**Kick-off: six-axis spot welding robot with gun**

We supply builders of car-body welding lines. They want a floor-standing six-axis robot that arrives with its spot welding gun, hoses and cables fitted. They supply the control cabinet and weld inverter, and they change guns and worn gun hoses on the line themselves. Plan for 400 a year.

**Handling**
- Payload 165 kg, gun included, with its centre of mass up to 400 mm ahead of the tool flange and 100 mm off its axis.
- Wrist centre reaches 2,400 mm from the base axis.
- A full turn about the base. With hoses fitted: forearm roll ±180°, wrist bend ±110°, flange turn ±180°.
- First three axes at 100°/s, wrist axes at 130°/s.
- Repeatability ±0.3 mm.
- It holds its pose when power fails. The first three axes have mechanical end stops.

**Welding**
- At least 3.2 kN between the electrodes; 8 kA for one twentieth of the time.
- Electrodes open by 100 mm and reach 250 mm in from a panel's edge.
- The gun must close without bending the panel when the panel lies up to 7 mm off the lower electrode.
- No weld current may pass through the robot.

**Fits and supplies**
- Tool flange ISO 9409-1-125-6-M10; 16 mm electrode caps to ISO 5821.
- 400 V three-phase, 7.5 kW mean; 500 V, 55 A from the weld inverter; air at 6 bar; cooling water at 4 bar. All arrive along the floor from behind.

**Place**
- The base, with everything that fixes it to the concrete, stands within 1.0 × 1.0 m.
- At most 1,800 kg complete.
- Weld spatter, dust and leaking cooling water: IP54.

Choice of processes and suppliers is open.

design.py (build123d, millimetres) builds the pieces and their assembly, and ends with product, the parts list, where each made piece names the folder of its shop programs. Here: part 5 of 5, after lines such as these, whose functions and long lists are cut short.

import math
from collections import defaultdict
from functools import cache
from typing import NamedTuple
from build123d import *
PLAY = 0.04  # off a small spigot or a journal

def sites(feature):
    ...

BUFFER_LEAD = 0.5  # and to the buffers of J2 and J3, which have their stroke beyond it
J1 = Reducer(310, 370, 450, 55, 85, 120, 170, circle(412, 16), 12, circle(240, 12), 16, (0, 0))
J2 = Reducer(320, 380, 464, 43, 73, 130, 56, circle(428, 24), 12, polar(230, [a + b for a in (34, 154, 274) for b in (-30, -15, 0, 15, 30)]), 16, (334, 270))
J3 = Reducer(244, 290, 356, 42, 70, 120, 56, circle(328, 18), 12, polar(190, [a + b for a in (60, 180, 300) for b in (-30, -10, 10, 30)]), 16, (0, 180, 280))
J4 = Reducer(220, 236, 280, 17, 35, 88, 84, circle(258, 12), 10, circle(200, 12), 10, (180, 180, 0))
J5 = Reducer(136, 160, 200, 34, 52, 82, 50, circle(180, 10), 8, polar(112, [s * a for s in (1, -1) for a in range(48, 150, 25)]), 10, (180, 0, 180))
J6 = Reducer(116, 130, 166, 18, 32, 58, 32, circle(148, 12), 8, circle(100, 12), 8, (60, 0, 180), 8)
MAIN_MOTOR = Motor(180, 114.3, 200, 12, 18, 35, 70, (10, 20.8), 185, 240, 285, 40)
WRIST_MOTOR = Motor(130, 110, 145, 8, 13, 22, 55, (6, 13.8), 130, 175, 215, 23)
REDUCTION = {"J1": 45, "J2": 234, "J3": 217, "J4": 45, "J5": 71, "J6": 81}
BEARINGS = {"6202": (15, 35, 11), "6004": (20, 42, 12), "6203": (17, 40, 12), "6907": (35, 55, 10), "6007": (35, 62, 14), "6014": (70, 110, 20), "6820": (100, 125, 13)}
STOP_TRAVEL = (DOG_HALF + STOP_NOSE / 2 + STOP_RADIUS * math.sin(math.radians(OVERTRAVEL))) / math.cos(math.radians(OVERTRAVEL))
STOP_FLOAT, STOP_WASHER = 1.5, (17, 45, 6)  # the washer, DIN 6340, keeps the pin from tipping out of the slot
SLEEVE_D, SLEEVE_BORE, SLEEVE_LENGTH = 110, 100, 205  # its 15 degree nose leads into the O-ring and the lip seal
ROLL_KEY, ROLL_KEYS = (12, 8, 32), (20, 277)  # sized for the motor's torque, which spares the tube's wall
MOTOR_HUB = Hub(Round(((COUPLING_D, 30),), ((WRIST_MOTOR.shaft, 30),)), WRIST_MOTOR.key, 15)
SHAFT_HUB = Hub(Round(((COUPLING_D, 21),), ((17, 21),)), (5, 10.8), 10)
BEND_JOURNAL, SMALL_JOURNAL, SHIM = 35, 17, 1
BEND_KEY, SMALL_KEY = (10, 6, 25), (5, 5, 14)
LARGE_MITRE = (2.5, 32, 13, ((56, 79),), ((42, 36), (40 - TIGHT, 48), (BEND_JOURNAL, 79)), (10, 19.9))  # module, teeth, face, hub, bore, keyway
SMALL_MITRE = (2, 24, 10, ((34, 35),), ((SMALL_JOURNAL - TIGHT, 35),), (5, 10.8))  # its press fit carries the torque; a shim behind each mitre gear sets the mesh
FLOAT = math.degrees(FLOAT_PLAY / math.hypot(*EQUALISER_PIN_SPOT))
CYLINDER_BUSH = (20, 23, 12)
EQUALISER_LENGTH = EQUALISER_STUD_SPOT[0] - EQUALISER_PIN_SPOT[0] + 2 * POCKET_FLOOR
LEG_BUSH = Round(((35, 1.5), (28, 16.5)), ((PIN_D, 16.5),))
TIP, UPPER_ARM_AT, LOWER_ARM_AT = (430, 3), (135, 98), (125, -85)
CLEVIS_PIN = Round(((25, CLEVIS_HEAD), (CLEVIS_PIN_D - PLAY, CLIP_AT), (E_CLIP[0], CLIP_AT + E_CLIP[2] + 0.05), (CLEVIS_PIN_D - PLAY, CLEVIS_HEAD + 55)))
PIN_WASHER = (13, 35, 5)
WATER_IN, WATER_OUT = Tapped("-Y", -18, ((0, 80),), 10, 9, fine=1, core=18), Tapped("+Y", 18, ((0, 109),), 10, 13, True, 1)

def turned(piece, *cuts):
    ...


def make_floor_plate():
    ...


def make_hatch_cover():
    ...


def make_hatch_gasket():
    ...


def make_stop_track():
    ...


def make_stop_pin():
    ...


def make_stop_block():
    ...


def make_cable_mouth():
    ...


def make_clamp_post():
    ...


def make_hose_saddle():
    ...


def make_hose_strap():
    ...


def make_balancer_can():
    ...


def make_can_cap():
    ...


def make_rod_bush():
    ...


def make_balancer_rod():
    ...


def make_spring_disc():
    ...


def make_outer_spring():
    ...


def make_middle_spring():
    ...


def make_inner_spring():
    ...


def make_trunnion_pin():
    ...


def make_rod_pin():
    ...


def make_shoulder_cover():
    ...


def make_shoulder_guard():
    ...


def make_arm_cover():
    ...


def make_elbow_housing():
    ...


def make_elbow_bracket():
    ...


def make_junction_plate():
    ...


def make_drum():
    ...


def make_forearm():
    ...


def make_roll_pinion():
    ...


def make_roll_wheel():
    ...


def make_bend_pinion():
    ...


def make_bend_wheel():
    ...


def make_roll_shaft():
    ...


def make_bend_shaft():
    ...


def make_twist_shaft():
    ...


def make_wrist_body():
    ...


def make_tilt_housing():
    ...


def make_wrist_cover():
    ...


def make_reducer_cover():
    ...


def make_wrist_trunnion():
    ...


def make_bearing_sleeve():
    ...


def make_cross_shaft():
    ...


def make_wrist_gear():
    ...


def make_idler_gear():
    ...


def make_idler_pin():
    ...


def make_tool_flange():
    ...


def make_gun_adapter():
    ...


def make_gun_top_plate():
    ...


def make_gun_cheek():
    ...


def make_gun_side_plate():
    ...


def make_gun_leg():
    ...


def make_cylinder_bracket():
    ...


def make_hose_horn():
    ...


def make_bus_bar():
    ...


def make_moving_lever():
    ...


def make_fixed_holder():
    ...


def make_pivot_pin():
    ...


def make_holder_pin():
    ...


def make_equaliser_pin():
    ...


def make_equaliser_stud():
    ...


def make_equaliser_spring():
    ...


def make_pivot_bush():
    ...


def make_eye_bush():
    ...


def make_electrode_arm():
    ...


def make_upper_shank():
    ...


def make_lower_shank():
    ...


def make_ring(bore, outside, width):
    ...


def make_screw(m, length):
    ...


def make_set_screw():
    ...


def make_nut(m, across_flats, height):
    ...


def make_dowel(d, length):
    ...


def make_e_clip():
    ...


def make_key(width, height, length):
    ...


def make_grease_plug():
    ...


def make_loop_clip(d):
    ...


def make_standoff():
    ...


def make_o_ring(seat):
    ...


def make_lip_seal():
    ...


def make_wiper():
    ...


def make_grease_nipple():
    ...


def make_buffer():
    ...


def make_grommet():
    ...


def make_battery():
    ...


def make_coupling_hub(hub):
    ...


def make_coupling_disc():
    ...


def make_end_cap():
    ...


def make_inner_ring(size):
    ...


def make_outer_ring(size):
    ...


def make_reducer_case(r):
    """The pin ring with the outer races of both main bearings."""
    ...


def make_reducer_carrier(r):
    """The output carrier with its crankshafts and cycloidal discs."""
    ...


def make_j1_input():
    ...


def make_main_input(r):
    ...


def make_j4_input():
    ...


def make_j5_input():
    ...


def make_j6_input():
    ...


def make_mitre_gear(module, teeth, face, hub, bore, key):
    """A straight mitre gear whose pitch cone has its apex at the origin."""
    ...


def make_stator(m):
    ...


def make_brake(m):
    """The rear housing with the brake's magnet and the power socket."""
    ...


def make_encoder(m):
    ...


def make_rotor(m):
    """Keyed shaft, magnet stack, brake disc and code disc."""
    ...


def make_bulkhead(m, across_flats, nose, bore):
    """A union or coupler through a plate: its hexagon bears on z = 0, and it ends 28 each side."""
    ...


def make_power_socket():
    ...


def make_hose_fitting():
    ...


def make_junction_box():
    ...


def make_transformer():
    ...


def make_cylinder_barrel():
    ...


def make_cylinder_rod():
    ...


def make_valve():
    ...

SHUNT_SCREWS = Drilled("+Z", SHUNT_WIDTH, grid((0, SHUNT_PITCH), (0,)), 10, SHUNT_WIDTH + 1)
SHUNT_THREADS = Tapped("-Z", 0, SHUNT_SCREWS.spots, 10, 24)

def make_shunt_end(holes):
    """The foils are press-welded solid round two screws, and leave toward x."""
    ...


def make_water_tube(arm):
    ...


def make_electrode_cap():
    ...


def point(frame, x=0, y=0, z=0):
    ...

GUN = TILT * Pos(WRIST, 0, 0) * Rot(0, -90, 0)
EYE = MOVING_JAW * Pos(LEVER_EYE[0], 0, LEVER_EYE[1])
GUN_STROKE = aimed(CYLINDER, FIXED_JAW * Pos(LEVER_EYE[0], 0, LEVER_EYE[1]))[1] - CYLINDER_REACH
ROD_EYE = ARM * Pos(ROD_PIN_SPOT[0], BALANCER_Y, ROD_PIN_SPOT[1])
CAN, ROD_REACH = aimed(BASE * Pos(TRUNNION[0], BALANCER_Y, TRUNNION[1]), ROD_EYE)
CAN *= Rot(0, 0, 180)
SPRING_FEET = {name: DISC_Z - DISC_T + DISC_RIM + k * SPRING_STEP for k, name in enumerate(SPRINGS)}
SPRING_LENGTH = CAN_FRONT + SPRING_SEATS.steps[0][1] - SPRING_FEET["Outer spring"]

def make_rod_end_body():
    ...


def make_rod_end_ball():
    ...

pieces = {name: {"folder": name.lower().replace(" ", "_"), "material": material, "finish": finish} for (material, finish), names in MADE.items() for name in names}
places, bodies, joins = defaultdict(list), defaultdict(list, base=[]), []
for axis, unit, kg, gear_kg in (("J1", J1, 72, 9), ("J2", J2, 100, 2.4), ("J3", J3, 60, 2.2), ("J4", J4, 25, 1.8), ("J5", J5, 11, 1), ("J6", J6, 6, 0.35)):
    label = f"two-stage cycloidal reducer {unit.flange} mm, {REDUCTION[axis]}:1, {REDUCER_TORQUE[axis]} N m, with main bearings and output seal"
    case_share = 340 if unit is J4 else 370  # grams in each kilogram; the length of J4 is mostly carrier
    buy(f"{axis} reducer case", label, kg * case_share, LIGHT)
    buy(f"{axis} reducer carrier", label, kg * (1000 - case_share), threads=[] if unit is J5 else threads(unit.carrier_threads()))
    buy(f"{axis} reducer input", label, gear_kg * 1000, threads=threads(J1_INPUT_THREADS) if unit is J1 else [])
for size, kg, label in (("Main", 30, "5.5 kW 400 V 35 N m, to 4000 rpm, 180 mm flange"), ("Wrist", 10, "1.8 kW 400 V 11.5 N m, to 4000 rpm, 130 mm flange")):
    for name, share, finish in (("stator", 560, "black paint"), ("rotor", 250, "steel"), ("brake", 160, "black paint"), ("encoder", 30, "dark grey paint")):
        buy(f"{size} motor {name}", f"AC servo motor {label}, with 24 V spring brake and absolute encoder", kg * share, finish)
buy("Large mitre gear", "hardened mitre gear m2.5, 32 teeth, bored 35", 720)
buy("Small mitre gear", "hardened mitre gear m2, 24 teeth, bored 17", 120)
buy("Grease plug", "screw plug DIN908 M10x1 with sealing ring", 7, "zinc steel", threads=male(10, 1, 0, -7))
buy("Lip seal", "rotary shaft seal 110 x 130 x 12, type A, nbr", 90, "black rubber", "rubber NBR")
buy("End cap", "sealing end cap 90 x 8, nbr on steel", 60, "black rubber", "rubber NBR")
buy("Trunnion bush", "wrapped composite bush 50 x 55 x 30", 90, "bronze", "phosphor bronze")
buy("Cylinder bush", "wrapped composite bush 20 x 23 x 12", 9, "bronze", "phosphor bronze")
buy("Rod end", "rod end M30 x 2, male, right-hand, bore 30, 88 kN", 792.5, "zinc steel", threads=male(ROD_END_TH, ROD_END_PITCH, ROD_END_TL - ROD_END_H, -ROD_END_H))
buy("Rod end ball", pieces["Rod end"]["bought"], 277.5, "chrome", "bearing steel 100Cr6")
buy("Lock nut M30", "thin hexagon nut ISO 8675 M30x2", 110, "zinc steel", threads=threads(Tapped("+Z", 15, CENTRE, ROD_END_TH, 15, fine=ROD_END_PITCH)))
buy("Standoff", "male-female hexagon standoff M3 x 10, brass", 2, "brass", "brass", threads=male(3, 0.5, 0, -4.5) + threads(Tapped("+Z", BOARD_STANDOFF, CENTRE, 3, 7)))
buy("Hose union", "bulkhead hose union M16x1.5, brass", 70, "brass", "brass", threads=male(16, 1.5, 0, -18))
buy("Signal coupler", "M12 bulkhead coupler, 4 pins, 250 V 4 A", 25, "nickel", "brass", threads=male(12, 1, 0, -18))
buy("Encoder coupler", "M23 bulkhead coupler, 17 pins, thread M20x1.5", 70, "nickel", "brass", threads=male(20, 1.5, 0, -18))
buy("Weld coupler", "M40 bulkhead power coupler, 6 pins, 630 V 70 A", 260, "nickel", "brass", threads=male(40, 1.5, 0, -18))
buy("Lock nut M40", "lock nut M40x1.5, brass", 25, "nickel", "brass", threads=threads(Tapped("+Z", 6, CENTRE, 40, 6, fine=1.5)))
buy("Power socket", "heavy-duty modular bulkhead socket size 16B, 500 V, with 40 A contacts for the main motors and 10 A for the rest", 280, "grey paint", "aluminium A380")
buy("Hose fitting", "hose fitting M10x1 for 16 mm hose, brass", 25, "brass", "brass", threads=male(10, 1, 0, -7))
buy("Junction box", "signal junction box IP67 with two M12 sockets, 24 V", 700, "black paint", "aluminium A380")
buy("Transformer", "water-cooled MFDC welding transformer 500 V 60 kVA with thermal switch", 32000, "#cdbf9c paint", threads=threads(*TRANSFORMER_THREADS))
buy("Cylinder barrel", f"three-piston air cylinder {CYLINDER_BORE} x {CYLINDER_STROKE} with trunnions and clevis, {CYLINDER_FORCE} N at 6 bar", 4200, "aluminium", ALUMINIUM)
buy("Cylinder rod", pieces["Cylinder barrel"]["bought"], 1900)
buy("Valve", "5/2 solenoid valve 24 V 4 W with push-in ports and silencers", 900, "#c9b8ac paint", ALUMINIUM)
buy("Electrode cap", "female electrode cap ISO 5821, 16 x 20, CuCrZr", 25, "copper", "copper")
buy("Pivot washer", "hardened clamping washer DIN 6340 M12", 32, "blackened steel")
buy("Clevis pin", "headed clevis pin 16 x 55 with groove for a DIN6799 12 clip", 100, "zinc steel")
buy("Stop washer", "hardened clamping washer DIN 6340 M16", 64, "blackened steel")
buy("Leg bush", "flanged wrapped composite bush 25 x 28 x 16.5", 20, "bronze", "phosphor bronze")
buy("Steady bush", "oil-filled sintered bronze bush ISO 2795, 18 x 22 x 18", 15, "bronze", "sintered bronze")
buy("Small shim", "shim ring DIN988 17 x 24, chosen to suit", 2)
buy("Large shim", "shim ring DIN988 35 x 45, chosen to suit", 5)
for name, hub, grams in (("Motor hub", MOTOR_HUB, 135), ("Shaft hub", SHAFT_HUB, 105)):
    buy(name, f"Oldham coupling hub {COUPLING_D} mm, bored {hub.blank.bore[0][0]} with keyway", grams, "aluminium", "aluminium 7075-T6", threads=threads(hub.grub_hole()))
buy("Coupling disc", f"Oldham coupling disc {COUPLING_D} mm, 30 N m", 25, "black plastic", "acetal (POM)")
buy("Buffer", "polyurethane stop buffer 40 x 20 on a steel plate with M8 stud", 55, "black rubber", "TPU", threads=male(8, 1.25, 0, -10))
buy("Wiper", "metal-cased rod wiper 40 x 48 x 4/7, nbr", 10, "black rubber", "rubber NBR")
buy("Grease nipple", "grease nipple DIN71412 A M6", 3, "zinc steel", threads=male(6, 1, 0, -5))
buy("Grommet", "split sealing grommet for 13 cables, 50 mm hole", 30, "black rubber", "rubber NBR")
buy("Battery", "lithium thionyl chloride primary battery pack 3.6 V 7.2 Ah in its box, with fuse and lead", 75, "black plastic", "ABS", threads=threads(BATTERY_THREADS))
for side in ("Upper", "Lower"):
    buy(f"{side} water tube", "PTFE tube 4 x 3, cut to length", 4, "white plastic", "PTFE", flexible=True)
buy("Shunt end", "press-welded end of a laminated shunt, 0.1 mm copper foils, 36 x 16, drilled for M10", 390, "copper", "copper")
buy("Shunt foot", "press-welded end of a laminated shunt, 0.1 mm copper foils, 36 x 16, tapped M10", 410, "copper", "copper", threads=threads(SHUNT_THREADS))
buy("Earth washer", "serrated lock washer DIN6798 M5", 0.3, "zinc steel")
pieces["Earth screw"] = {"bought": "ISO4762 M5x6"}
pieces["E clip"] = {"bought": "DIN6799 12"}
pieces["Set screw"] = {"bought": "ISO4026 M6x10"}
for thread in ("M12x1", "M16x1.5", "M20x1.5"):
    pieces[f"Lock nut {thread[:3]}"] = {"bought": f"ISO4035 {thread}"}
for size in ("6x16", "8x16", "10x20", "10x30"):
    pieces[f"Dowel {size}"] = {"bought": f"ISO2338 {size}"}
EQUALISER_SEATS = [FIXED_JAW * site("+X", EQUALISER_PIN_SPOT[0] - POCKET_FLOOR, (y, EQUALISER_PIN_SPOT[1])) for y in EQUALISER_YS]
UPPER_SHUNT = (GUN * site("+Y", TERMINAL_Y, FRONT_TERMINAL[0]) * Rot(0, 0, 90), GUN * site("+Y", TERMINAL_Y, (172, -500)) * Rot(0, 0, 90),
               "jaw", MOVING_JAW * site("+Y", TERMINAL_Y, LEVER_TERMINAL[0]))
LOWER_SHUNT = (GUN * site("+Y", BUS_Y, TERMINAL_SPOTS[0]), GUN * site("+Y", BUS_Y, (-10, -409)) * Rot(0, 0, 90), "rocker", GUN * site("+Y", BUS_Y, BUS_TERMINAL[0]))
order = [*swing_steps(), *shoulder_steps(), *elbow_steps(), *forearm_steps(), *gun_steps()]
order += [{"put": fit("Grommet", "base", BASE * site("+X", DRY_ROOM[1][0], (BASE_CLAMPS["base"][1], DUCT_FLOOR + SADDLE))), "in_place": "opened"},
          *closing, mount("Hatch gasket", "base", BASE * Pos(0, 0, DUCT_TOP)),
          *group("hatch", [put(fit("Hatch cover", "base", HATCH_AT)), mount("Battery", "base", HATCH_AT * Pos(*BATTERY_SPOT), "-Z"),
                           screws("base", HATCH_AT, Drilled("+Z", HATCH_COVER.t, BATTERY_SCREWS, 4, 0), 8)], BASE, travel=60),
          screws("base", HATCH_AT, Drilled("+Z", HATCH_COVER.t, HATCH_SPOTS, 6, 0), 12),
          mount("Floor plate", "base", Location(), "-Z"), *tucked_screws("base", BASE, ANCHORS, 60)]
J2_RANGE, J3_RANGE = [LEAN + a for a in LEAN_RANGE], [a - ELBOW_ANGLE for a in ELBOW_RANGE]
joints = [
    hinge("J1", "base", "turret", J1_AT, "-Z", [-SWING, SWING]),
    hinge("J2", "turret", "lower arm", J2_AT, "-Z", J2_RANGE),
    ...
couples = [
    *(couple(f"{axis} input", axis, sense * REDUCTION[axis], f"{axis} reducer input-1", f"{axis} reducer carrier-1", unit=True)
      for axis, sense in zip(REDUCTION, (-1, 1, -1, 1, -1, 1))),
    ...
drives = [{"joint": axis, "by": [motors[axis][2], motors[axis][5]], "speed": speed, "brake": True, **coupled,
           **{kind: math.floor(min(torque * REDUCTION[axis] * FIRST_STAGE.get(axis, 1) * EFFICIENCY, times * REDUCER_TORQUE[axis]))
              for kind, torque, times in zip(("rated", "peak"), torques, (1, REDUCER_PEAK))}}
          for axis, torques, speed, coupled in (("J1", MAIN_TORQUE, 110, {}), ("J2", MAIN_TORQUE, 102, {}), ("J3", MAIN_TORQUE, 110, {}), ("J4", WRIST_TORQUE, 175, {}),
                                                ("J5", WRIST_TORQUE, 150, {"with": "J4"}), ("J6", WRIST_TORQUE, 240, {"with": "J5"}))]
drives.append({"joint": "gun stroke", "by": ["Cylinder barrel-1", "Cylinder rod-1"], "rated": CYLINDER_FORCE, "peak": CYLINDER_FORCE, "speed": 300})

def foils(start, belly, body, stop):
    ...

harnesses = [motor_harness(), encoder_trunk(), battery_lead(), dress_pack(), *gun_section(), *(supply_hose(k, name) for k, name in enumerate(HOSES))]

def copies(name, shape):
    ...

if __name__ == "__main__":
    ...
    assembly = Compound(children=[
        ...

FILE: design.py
        *copies("Rod bush", make_rod_bush()),  # Rod bush
        *copies("Inner spring", make_inner_spring()),  # Inner spring
        *copies("Middle spring", make_middle_spring()),  # Middle spring
        *copies("Outer spring", make_outer_spring()),  # Outer spring
        *copies("Balancer rod", make_balancer_rod()),  # Balancer rod
        *copies("Spring disc", make_spring_disc()),  # Spring disc
        *copies("Balancer can", make_balancer_can()),  # Balancer can
        *copies("Can cap", make_can_cap()),  # Can cap
        *copies("Trunnion pin", make_trunnion_pin()),  # Trunnion pin
        *copies("Rod pin", make_rod_pin()),  # Rod pin
        *copies("Clamp post", make_clamp_post()),  # Clamp post
        *copies("Shoulder cover", make_shoulder_cover()),  # Shoulder cover
        *copies("Shoulder guard", make_shoulder_guard()),  # Shoulder guard
        *copies("Arm cover", make_arm_cover()),  # Arm cover
        *copies("Elbow housing", make_elbow_housing()),  # Elbow housing
        *copies("Drum", make_drum()),  # Drum
        *copies("Roll shaft", make_roll_shaft()),  # Roll shaft
        *copies("Roll wheel", make_roll_wheel()),  # Roll wheel
        *copies("Forearm", make_forearm()),  # Forearm
        *copies("Wrist body", make_wrist_body()),  # Wrist body
        *copies("Bend shaft", make_bend_shaft()),  # Bend shaft
        *copies("Twist shaft", make_twist_shaft()),  # Twist shaft
        *copies("Tilt housing", make_tilt_housing()),  # Tilt housing
        *copies("Reducer cover", make_reducer_cover()),  # Reducer cover
        *copies("Wrist trunnion", make_wrist_trunnion()),  # Wrist trunnion
        *copies("Cross shaft", make_cross_shaft()),  # Cross shaft
        *copies("Wrist gear", make_wrist_gear()),  # Wrist gear
        *copies("Bearing sleeve", make_bearing_sleeve()),  # Bearing sleeve
        *copies("Wrist cover", make_wrist_cover()),  # Wrist cover
        *copies("Idler pin", make_idler_pin()),  # Idler pin
        *copies("Idler gear", make_idler_gear()),  # Idler gear
        *copies("Tool flange", make_tool_flange()),  # Tool flange
        *copies("Bend wheel", make_bend_wheel()),  # Bend wheel
        *copies("Roll pinion", make_roll_pinion()),  # Roll pinion
        *copies("Bend pinion", make_bend_pinion()),  # Bend pinion
        *copies("Elbow bracket", make_elbow_bracket()),  # Elbow bracket
        *copies("Junction plate", make_junction_plate()),  # Junction plate
        *copies("Hose strap", make_hose_strap()),  # Hose strap
        *copies("Hose saddle", make_hose_saddle()),  # Hose saddle
        *copies("Gun adapter", make_gun_adapter()),  # Gun adapter
        *copies("Gun top plate", make_gun_top_plate()),  # Gun top plate
        *copies("Hose horn", make_hose_horn()),  # Hose horn
        *copies("Gun cheek", make_gun_cheek()),  # Gun cheek
        *copies("Bus bar", make_bus_bar()),  # Bus bar
        *copies("Gun side plate", make_gun_side_plate()),  # Gun side plate
        *copies("Gun leg", make_gun_leg()),  # Gun leg
        *copies("Cylinder bracket", make_cylinder_bracket()),  # Cylinder bracket
        *copies("Moving lever", make_moving_lever()),  # Moving lever
        *copies("Pivot bush", make_pivot_bush()),  # Pivot bush
        *copies("Eye bush", make_eye_bush()),  # Eye bush
        *copies("Fixed holder", make_fixed_holder()),  # Fixed holder
        *copies("Pivot pin", make_pivot_pin()),  # Pivot pin
        *copies("Electrode arm", make_electrode_arm()),  # Electrode arm
        *copies("Lower shank", make_lower_shank()),  # Lower shank
        *copies("Upper shank", make_upper_shank()),  # Upper shank
        *copies("Hatch cover", make_hatch_cover()),  # Hatch cover
        *copies("Floor plate", make_floor_plate()),  # Floor plate
        *copies("Hatch gasket", make_hatch_gasket()),  # Hatch gasket
        *copies("Cable mouth", make_cable_mouth()),  # Cable mouth
        *copies("Stop track", make_stop_track()),  # Stop track
        *copies("Stop pin", make_stop_pin()),  # Stop pin
        *copies("Stop block", make_stop_block()),  # Stop block
        *copies("Holder pin", make_holder_pin()),  # Holder pin
        *copies("Equaliser pin", make_equaliser_pin()),  # Equaliser pin
        *copies("Equaliser stud", make_equaliser_stud()),  # Equaliser stud
        *copies("Equaliser spring", make_equaliser_spring()),  # Equaliser spring
        *copies("Battery", make_battery()),  # Battery
        *copies("Bearing 6004 inner", make_inner_ring(BEARINGS["6004"])),  # Bearing 6004 inner
        *copies("Bearing 6004 outer", make_outer_ring(BEARINGS["6004"])),  # Bearing 6004 outer
        *copies("Bearing 6007 inner", make_inner_ring(BEARINGS["6007"])),  # Bearing 6007 inner
        *copies("Bearing 6007 outer", make_outer_ring(BEARINGS["6007"])),  # Bearing 6007 outer
        *copies("Bearing 6014 inner", make_inner_ring(BEARINGS["6014"])),  # Bearing 6014 inner
        *copies("Bearing 6014 outer", make_outer_ring(BEARINGS["6014"])),  # Bearing 6014 outer
        *copies("Bearing 6202 inner", make_inner_ring(BEARINGS["6202"])),  # Bearing 6202 inner
        *copies("Bearing 6202 outer", make_outer_ring(BEARINGS["6202"])),  # Bearing 6202 outer
        *copies("Bearing 6203 inner", make_inner_ring(BEARINGS["6203"])),  # Bearing 6203 inner
        *copies("Bearing 6203 outer", make_outer_ring(BEARINGS["6203"])),  # Bearing 6203 outer
        *copies("Bearing 6820 inner", make_inner_ring(BEARINGS["6820"])),  # Bearing 6820 inner
        *copies("Bearing 6820 outer", make_outer_ring(BEARINGS["6820"])),  # Bearing 6820 outer
        *copies("Bearing 6907 inner", make_inner_ring(BEARINGS["6907"])),  # Bearing 6907 inner
        *copies("Bearing 6907 outer", make_outer_ring(BEARINGS["6907"])),  # Bearing 6907 outer
        *copies("Buffer", make_buffer()),  # Buffer
        *copies("Clevis pin", turned(CLEVIS_PIN)),  # Clevis pin
        *copies("Coupling disc", make_coupling_disc()),  # Coupling disc
        *copies("Cylinder barrel", make_cylinder_barrel()),  # Cylinder barrel
        *copies("Cylinder bush", make_ring(*CYLINDER_BUSH)),  # Cylinder bush
        *copies("Cylinder rod", make_cylinder_rod()),  # Cylinder rod
        *copies("Dowel 6x16", make_dowel(6, 16)),  # Dowel 6x16
        *copies("Dowel 8x16", make_dowel(8, 16)),  # Dowel 8x16
        *copies("Dowel 10x20", make_dowel(10, 20)),  # Dowel 10x20
        *copies("Dowel 10x30", make_dowel(10, 30)),  # Dowel 10x30
        *copies("E clip", make_e_clip()),  # E clip
        *copies("Earth screw", make_screw(5, 6)),  # Earth screw
        *copies("Earth washer", make_ring(5.3, 10, 1)),  # Earth washer
        *copies("Electrode cap", make_electrode_cap()),  # Electrode cap
        *copies("Encoder coupler", make_bulkhead(20, 27, 23, 0)),  # Encoder coupler
        *copies("End cap", make_end_cap()),  # End cap
        *copies("Grease nipple", make_grease_nipple()),  # Grease nipple
        *copies("Grease plug", make_grease_plug()),  # Grease plug
        *copies("Grommet", make_grommet()),  # Grommet
        *copies("Hose fitting", make_hose_fitting()),  # Hose fitting
        *copies("Hose union", make_bulkhead(16, 22, 18, 7)),  # Hose union
        *copies("J1 reducer carrier", make_reducer_carrier(J1)),  # J1 reducer carrier
        *copies("J1 reducer case", make_reducer_case(J1)),  # J1 reducer case
        *copies("J1 reducer input", make_j1_input()),  # J1 reducer input
        *copies("J2 reducer carrier", make_reducer_carrier(J2)),  # J2 reducer carrier
        *copies("J2 reducer case", make_reducer_case(J2)),  # J2 reducer case
        *copies("J2 reducer input", make_main_input(J2)),  # J2 reducer input
        *copies("J3 reducer carrier", make_reducer_carrier(J3)),  # J3 reducer carrier
        *copies("J3 reducer case", make_reducer_case(J3)),  # J3 reducer case
        *copies("J3 reducer input", make_main_input(J3)),  # J3 reducer input
        *copies("J4 reducer carrier", make_reducer_carrier(J4)),  # J4 reducer carrier
        *copies("J4 reducer case", make_reducer_case(J4)),  # J4 reducer case
        *copies("J4 reducer input", make_j4_input()),  # J4 reducer input
        *copies("J5 reducer carrier", make_reducer_carrier(J5)),  # J5 reducer carrier
        *copies("J5 reducer case", make_reducer_case(J5)),  # J5 reducer case
        *copies("J5 reducer input", make_j5_input()),  # J5 reducer input
        *copies("J6 reducer carrier", make_reducer_carrier(J6)),  # J6 reducer carrier
        *copies("J6 reducer case", make_reducer_case(J6)),  # J6 reducer case
        *copies("J6 reducer input", make_j6_input()),  # J6 reducer input
        *copies("Junction box", make_junction_box()),  # Junction box
        *copies("Key 5x5x14", make_key(*SMALL_KEY)),  # Key 5x5x14
        *copies("Key 10x6x25", make_key(*BEND_KEY)),  # Key 10x6x25
        *copies("Key 12x8x32", make_key(*ROLL_KEY)),  # Key 12x8x32
        *copies("Large mitre gear", make_mitre_gear(*LARGE_MITRE)),  # Large mitre gear
        *copies("Large shim", make_ring(BEND_JOURNAL + 0.1, 45, SHIM)),  # Large shim
        *copies("Leg bush", turned(LEG_BUSH)),  # Leg bush
        *copies("Lip seal", make_lip_seal()),  # Lip seal
        *copies("Lock nut M12", make_nut(12, 18, 6)),  # Lock nut M12
        *copies("Lock nut M16", make_nut(16, 24, 8)),  # Lock nut M16
        *copies("Lock nut M20", make_nut(20, 30, 10)),  # Lock nut M20
        *copies("Lock nut M30", make_nut(30, 46, 15)),  # Lock nut M30
        *copies("Lock nut M40", make_nut(40, 46, 6)),  # Lock nut M40
        *copies("Loop clip 18", make_loop_clip(18)),  # Loop clip 18
        *copies("Loop clip 22", make_loop_clip(22)),  # Loop clip 22
        *copies("Loop clip 25", make_loop_clip(25)),  # Loop clip 25
        *copies("Loop clip 28", make_loop_clip(28)),  # Loop clip 28
        *copies("Lower water tube", make_water_tube(LOWER_ARM_AT)),  # Lower water tube
        *copies("Main motor brake", make_brake(MAIN_MOTOR)),  # Main motor brake
        *copies("Main motor encoder", make_encoder(MAIN_MOTOR)),  # Main motor encoder
        *copies("Main motor rotor", make_rotor(MAIN_MOTOR)),  # Main motor rotor
        *copies("Main motor stator", make_stator(MAIN_MOTOR)),  # Main motor stator
        *copies("Motor hub", make_coupling_hub(MOTOR_HUB)),  # Motor hub
        *copies("O ring 105", make_o_ring(WRIST_MOTOR.pilot)),  # O ring 105
        *copies("O ring 109", make_o_ring(MAIN_MOTOR.pilot)),  # O ring 109
        *copies("O ring 110", make_o_ring(SLEEVE_D + 4.5)),  # O ring 110
        *copies("O ring 125", make_o_ring(J6.spigot)),  # O ring 125
        *copies("O ring 155", make_o_ring(J5.spigot)),  # O ring 155
        *copies("O ring 231", make_o_ring(J4.spigot)),  # O ring 231
        *copies("O ring 285", make_o_ring(J3.spigot)),  # O ring 285
        *copies("O ring 365", make_o_ring(J1.spigot)),  # O ring 365
        *copies("O ring 375", make_o_ring(J2.spigot)),  # O ring 375
        *copies("Pivot washer", make_ring(*PIN_WASHER)),  # Pivot washer
        *copies("Power socket", make_power_socket()),  # Power socket
        *copies("Rod end", make_rod_end_body()),  # Rod end
        *copies("Rod end ball", make_rod_end_ball()),  # Rod end ball
        *copies("Screw M3x6", make_screw(3, 6)),  # Screw M3x6
        *copies("Screw M4x8", make_screw(4, 8)),  # Screw M4x8
        *copies("Screw M4x10", make_screw(4, 10)),  # Screw M4x10
        *copies("Screw M5x12", make_screw(5, 12)),  # Screw M5x12
        *copies("Screw M6x12", make_screw(6, 12)),  # Screw M6x12
        *copies("Screw M6x16", make_screw(6, 16)),  # Screw M6x16
        *copies("Screw M6x20", make_screw(6, 20)),  # Screw M6x20
        *copies("Screw M6x25", make_screw(6, 25)),  # Screw M6x25
        *copies("Screw M6x30", make_screw(6, 30)),  # Screw M6x30
        *copies("Screw M6x45", make_screw(6, 45)),  # Screw M6x45
        *copies("Screw M6x50", make_screw(6, 50)),  # Screw M6x50
        *copies("Screw M8x16", make_screw(8, 16)),  # Screw M8x16
        *copies("Screw M8x20", make_screw(8, 20)),  # Screw M8x20
        *copies("Screw M8x25", make_screw(8, 25)),  # Screw M8x25
        *copies("Screw M8x30", make_screw(8, 30)),  # Screw M8x30
        *copies("Screw M8x40", make_screw(8, 40)),  # Screw M8x40
        *copies("Screw M8x45", make_screw(8, 45)),  # Screw M8x45
        *copies("Screw M10x25", make_screw(10, 25)),  # Screw M10x25
        *copies("Screw M10x30", make_screw(10, 30)),  # Screw M10x30
        *copies("Screw M10x35", make_screw(10, 35)),  # Screw M10x35
        *copies("Screw M10x40", make_screw(10, 40)),  # Screw M10x40
        *copies("Screw M10x50", make_screw(10, 50)),  # Screw M10x50
        *copies("Screw M10x55", make_screw(10, 55)),  # Screw M10x55
        *copies("Screw M10x80", make_screw(10, 80)),  # Screw M10x80
        *copies("Screw M10x160", make_screw(10, 160)),  # Screw M10x160
        *copies("Screw M12x20", make_screw(12, 20)),  # Screw M12x20
        *copies("Screw M12x35", make_screw(12, 35)),  # Screw M12x35
        *copies("Screw M12x50", make_screw(12, 50)),  # Screw M12x50
        *copies("Screw M12x90", make_screw(12, 90)),  # Screw M12x90
        *copies("Screw M12x100", make_screw(12, 100)),  # Screw M12x100
        *copies("Screw M16x35", make_screw(16, 35)),  # Screw M16x35
        *copies("Screw M16x50", make_screw(16, 50)),  # Screw M16x50
        *copies("Screw M16x60", make_screw(16, 60)),  # Screw M16x60
        *copies("Screw M16x110", make_screw(16, 110)),  # Screw M16x110
        *copies("Screw M20x60", make_screw(20, 60)),  # Screw M20x60
        *copies("Set screw", make_set_screw()),  # Set screw
        *copies("Shaft hub", make_coupling_hub(SHAFT_HUB)),  # Shaft hub
        *copies("Shunt end", make_shunt_end(SHUNT_SCREWS)),  # Shunt end
        *copies("Shunt foot", make_shunt_end(SHUNT_THREADS)),  # Shunt foot
        *copies("Signal coupler", make_bulkhead(12, 17, 14, 0)),  # Signal coupler
        *copies("Small mitre gear", make_mitre_gear(*SMALL_MITRE)),  # Small mitre gear
        *copies("Small shim", make_ring(SMALL_JOURNAL + 0.1, 24, SHIM)),  # Small shim
        *copies("Standoff", make_standoff()),  # Standoff
        *copies("Steady bush", make_ring(18, 22 - PLAY, 18)),  # Steady bush
        *copies("Stop washer", make_ring(*STOP_WASHER)),  # Stop washer
        *copies("Transformer", make_transformer()),  # Transformer
        *copies("Trunnion bush", make_ring(50, 55, 30)),  # Trunnion bush
        *copies("Upper water tube", make_water_tube(UPPER_ARM_AT)),  # Upper water tube
        *copies("Valve", make_valve()),  # Valve
        *copies("Weld coupler", make_bulkhead(40, 46, 42, 0)),  # Weld coupler
        *copies("Wiper", make_wiper()),  # Wiper
        *copies("Wrist motor brake", make_brake(WRIST_MOTOR)),  # Wrist motor brake
        *copies("Wrist motor encoder", make_encoder(WRIST_MOTOR)),  # Wrist motor encoder
        *copies("Wrist motor rotor", make_rotor(WRIST_MOTOR)),  # Wrist motor rotor
        *copies("Wrist motor stator", make_stator(WRIST_MOTOR)),  # Wrist motor stator
    ])
    product = {
        "name": "Six-axis spot welding robot",
        "yearly": 400,
        "pieces": pieces,
        "bodies": bodies,
        "joins": joins,
        "joints": joints,
        "couples": couples,
        "drives": drives,
        "loops": [{"between": ["balancer rod", "lower arm"], "at": point(ROD_EYE), "axis": (0, 1, 0)},
                  {"between": ["piston", "jaw"], "at": point(EYE), "axis": (0, 1, 0)}],
        "stops": [{"joint": "gun stroke", "at": 0, "between": ["Cylinder rod-1", "Cylinder barrel-1"]},
                  {"joint": "gun stroke", "at": GUN_STROKE, "between": ["Electrode cap-2", "Electrode cap-1"]},
                  *({"joint": "equaliser", "at": at, "between": ["Cylinder bracket-1", "Equaliser pin-1"]} for at in (0, FLOAT)),
                  *({"joint": "J1 stop", "at": at, "between": ["Stop pin-1", "Stop track-1"]} for at in (-STOP_TRAVEL, STOP_TRAVEL)),
                  *({"joint": joint, "at": limit + side * BUFFER_LEAD, "between": ["Lower arm-1", f"Buffer-{k}"]}
                    for joint, limits, buffers in (("J2", J2_RANGE, (2, 1)), ("J3", J3_RANGE, (3, 4))) for limit, side, k in zip(limits, (-1, 1), buffers))],
        "followers": [{"joint": "J1 stop", "between": ["Stop pin-1", "Turret-1"], "pushed": True}],
        "cables": foils(*UPPER_SHUNT) + foils(*LOWER_SHUNT),
        "springs": [{"copy": f"{name}-1", "from": ["balancer rod", point(CAN, z=z)], "to": ["balancer", point(CAN, z=z + SPRING_LENGTH)]} for name, z in SPRING_FEET.items()]
        + [{"copy": f"Equaliser spring-{k}", "from": ["gun", point(at)], "to": ["rocker", point(at, z=EQUALISER_LENGTH)]} for k, at in enumerate(EQUALISER_SEATS, 1)],
        "tools": [{"on": "Tool flange-1", "at": point(GUN), "payload_kg": 165}],
        "harnesses": harnesses,
        "order": order,
        "show": [{"move": {"J1": -35, "J2": 62, "J3": 40, "J4": 0, "J5": -25}, "seconds": 1.5},
                 {"move": {"gun stroke": GUN_STROKE, "equaliser": FLOAT / 2}, "seconds": 0.4}, {"move": {"gun stroke": 0, "equaliser": 0}, "seconds": 0.4},
                 {"move": {"J1": 30, "J2": 76, "J3": 62, "J4": 30, "J5": -20, "J6": 40}, "seconds": 1.5},
                 {"move": {"gun stroke": GUN_STROKE, "equaliser": FLOAT / 2}, "seconds": 0.4}, {"move": {"gun stroke": 0, "equaliser": 0}, "seconds": 0.4},
                 {"move": {axis: 0 for axis in REDUCTION}, "seconds": 1.6}],
        "stands": False,
        "mounted": ["Floor plate-1"],
        # Mass: 1300 kg for the robot, with estimates of 100 kg for the gun and 190 kg for the floor plate.
        # IP54 holds for motors, plugs, grease rooms and the dry room of the base; the way through J1 is drained, and holds only hoses and sheathed cables.
        "spec": {"grams": 1590000, "volts": 400, "watts": 7500, "ip": 54, "mates": [["Tool flange-1", "PCD 125"]],
                 "flows": [{"of": "water", "bar": 4, "bore": 2, "in": point(arm * sites(WATER_IN)[0], z=22), "out": point(arm * sites(WATER_OUT)[0], z=22)}
                           for arm in places["Electrode arm"]]},
    }
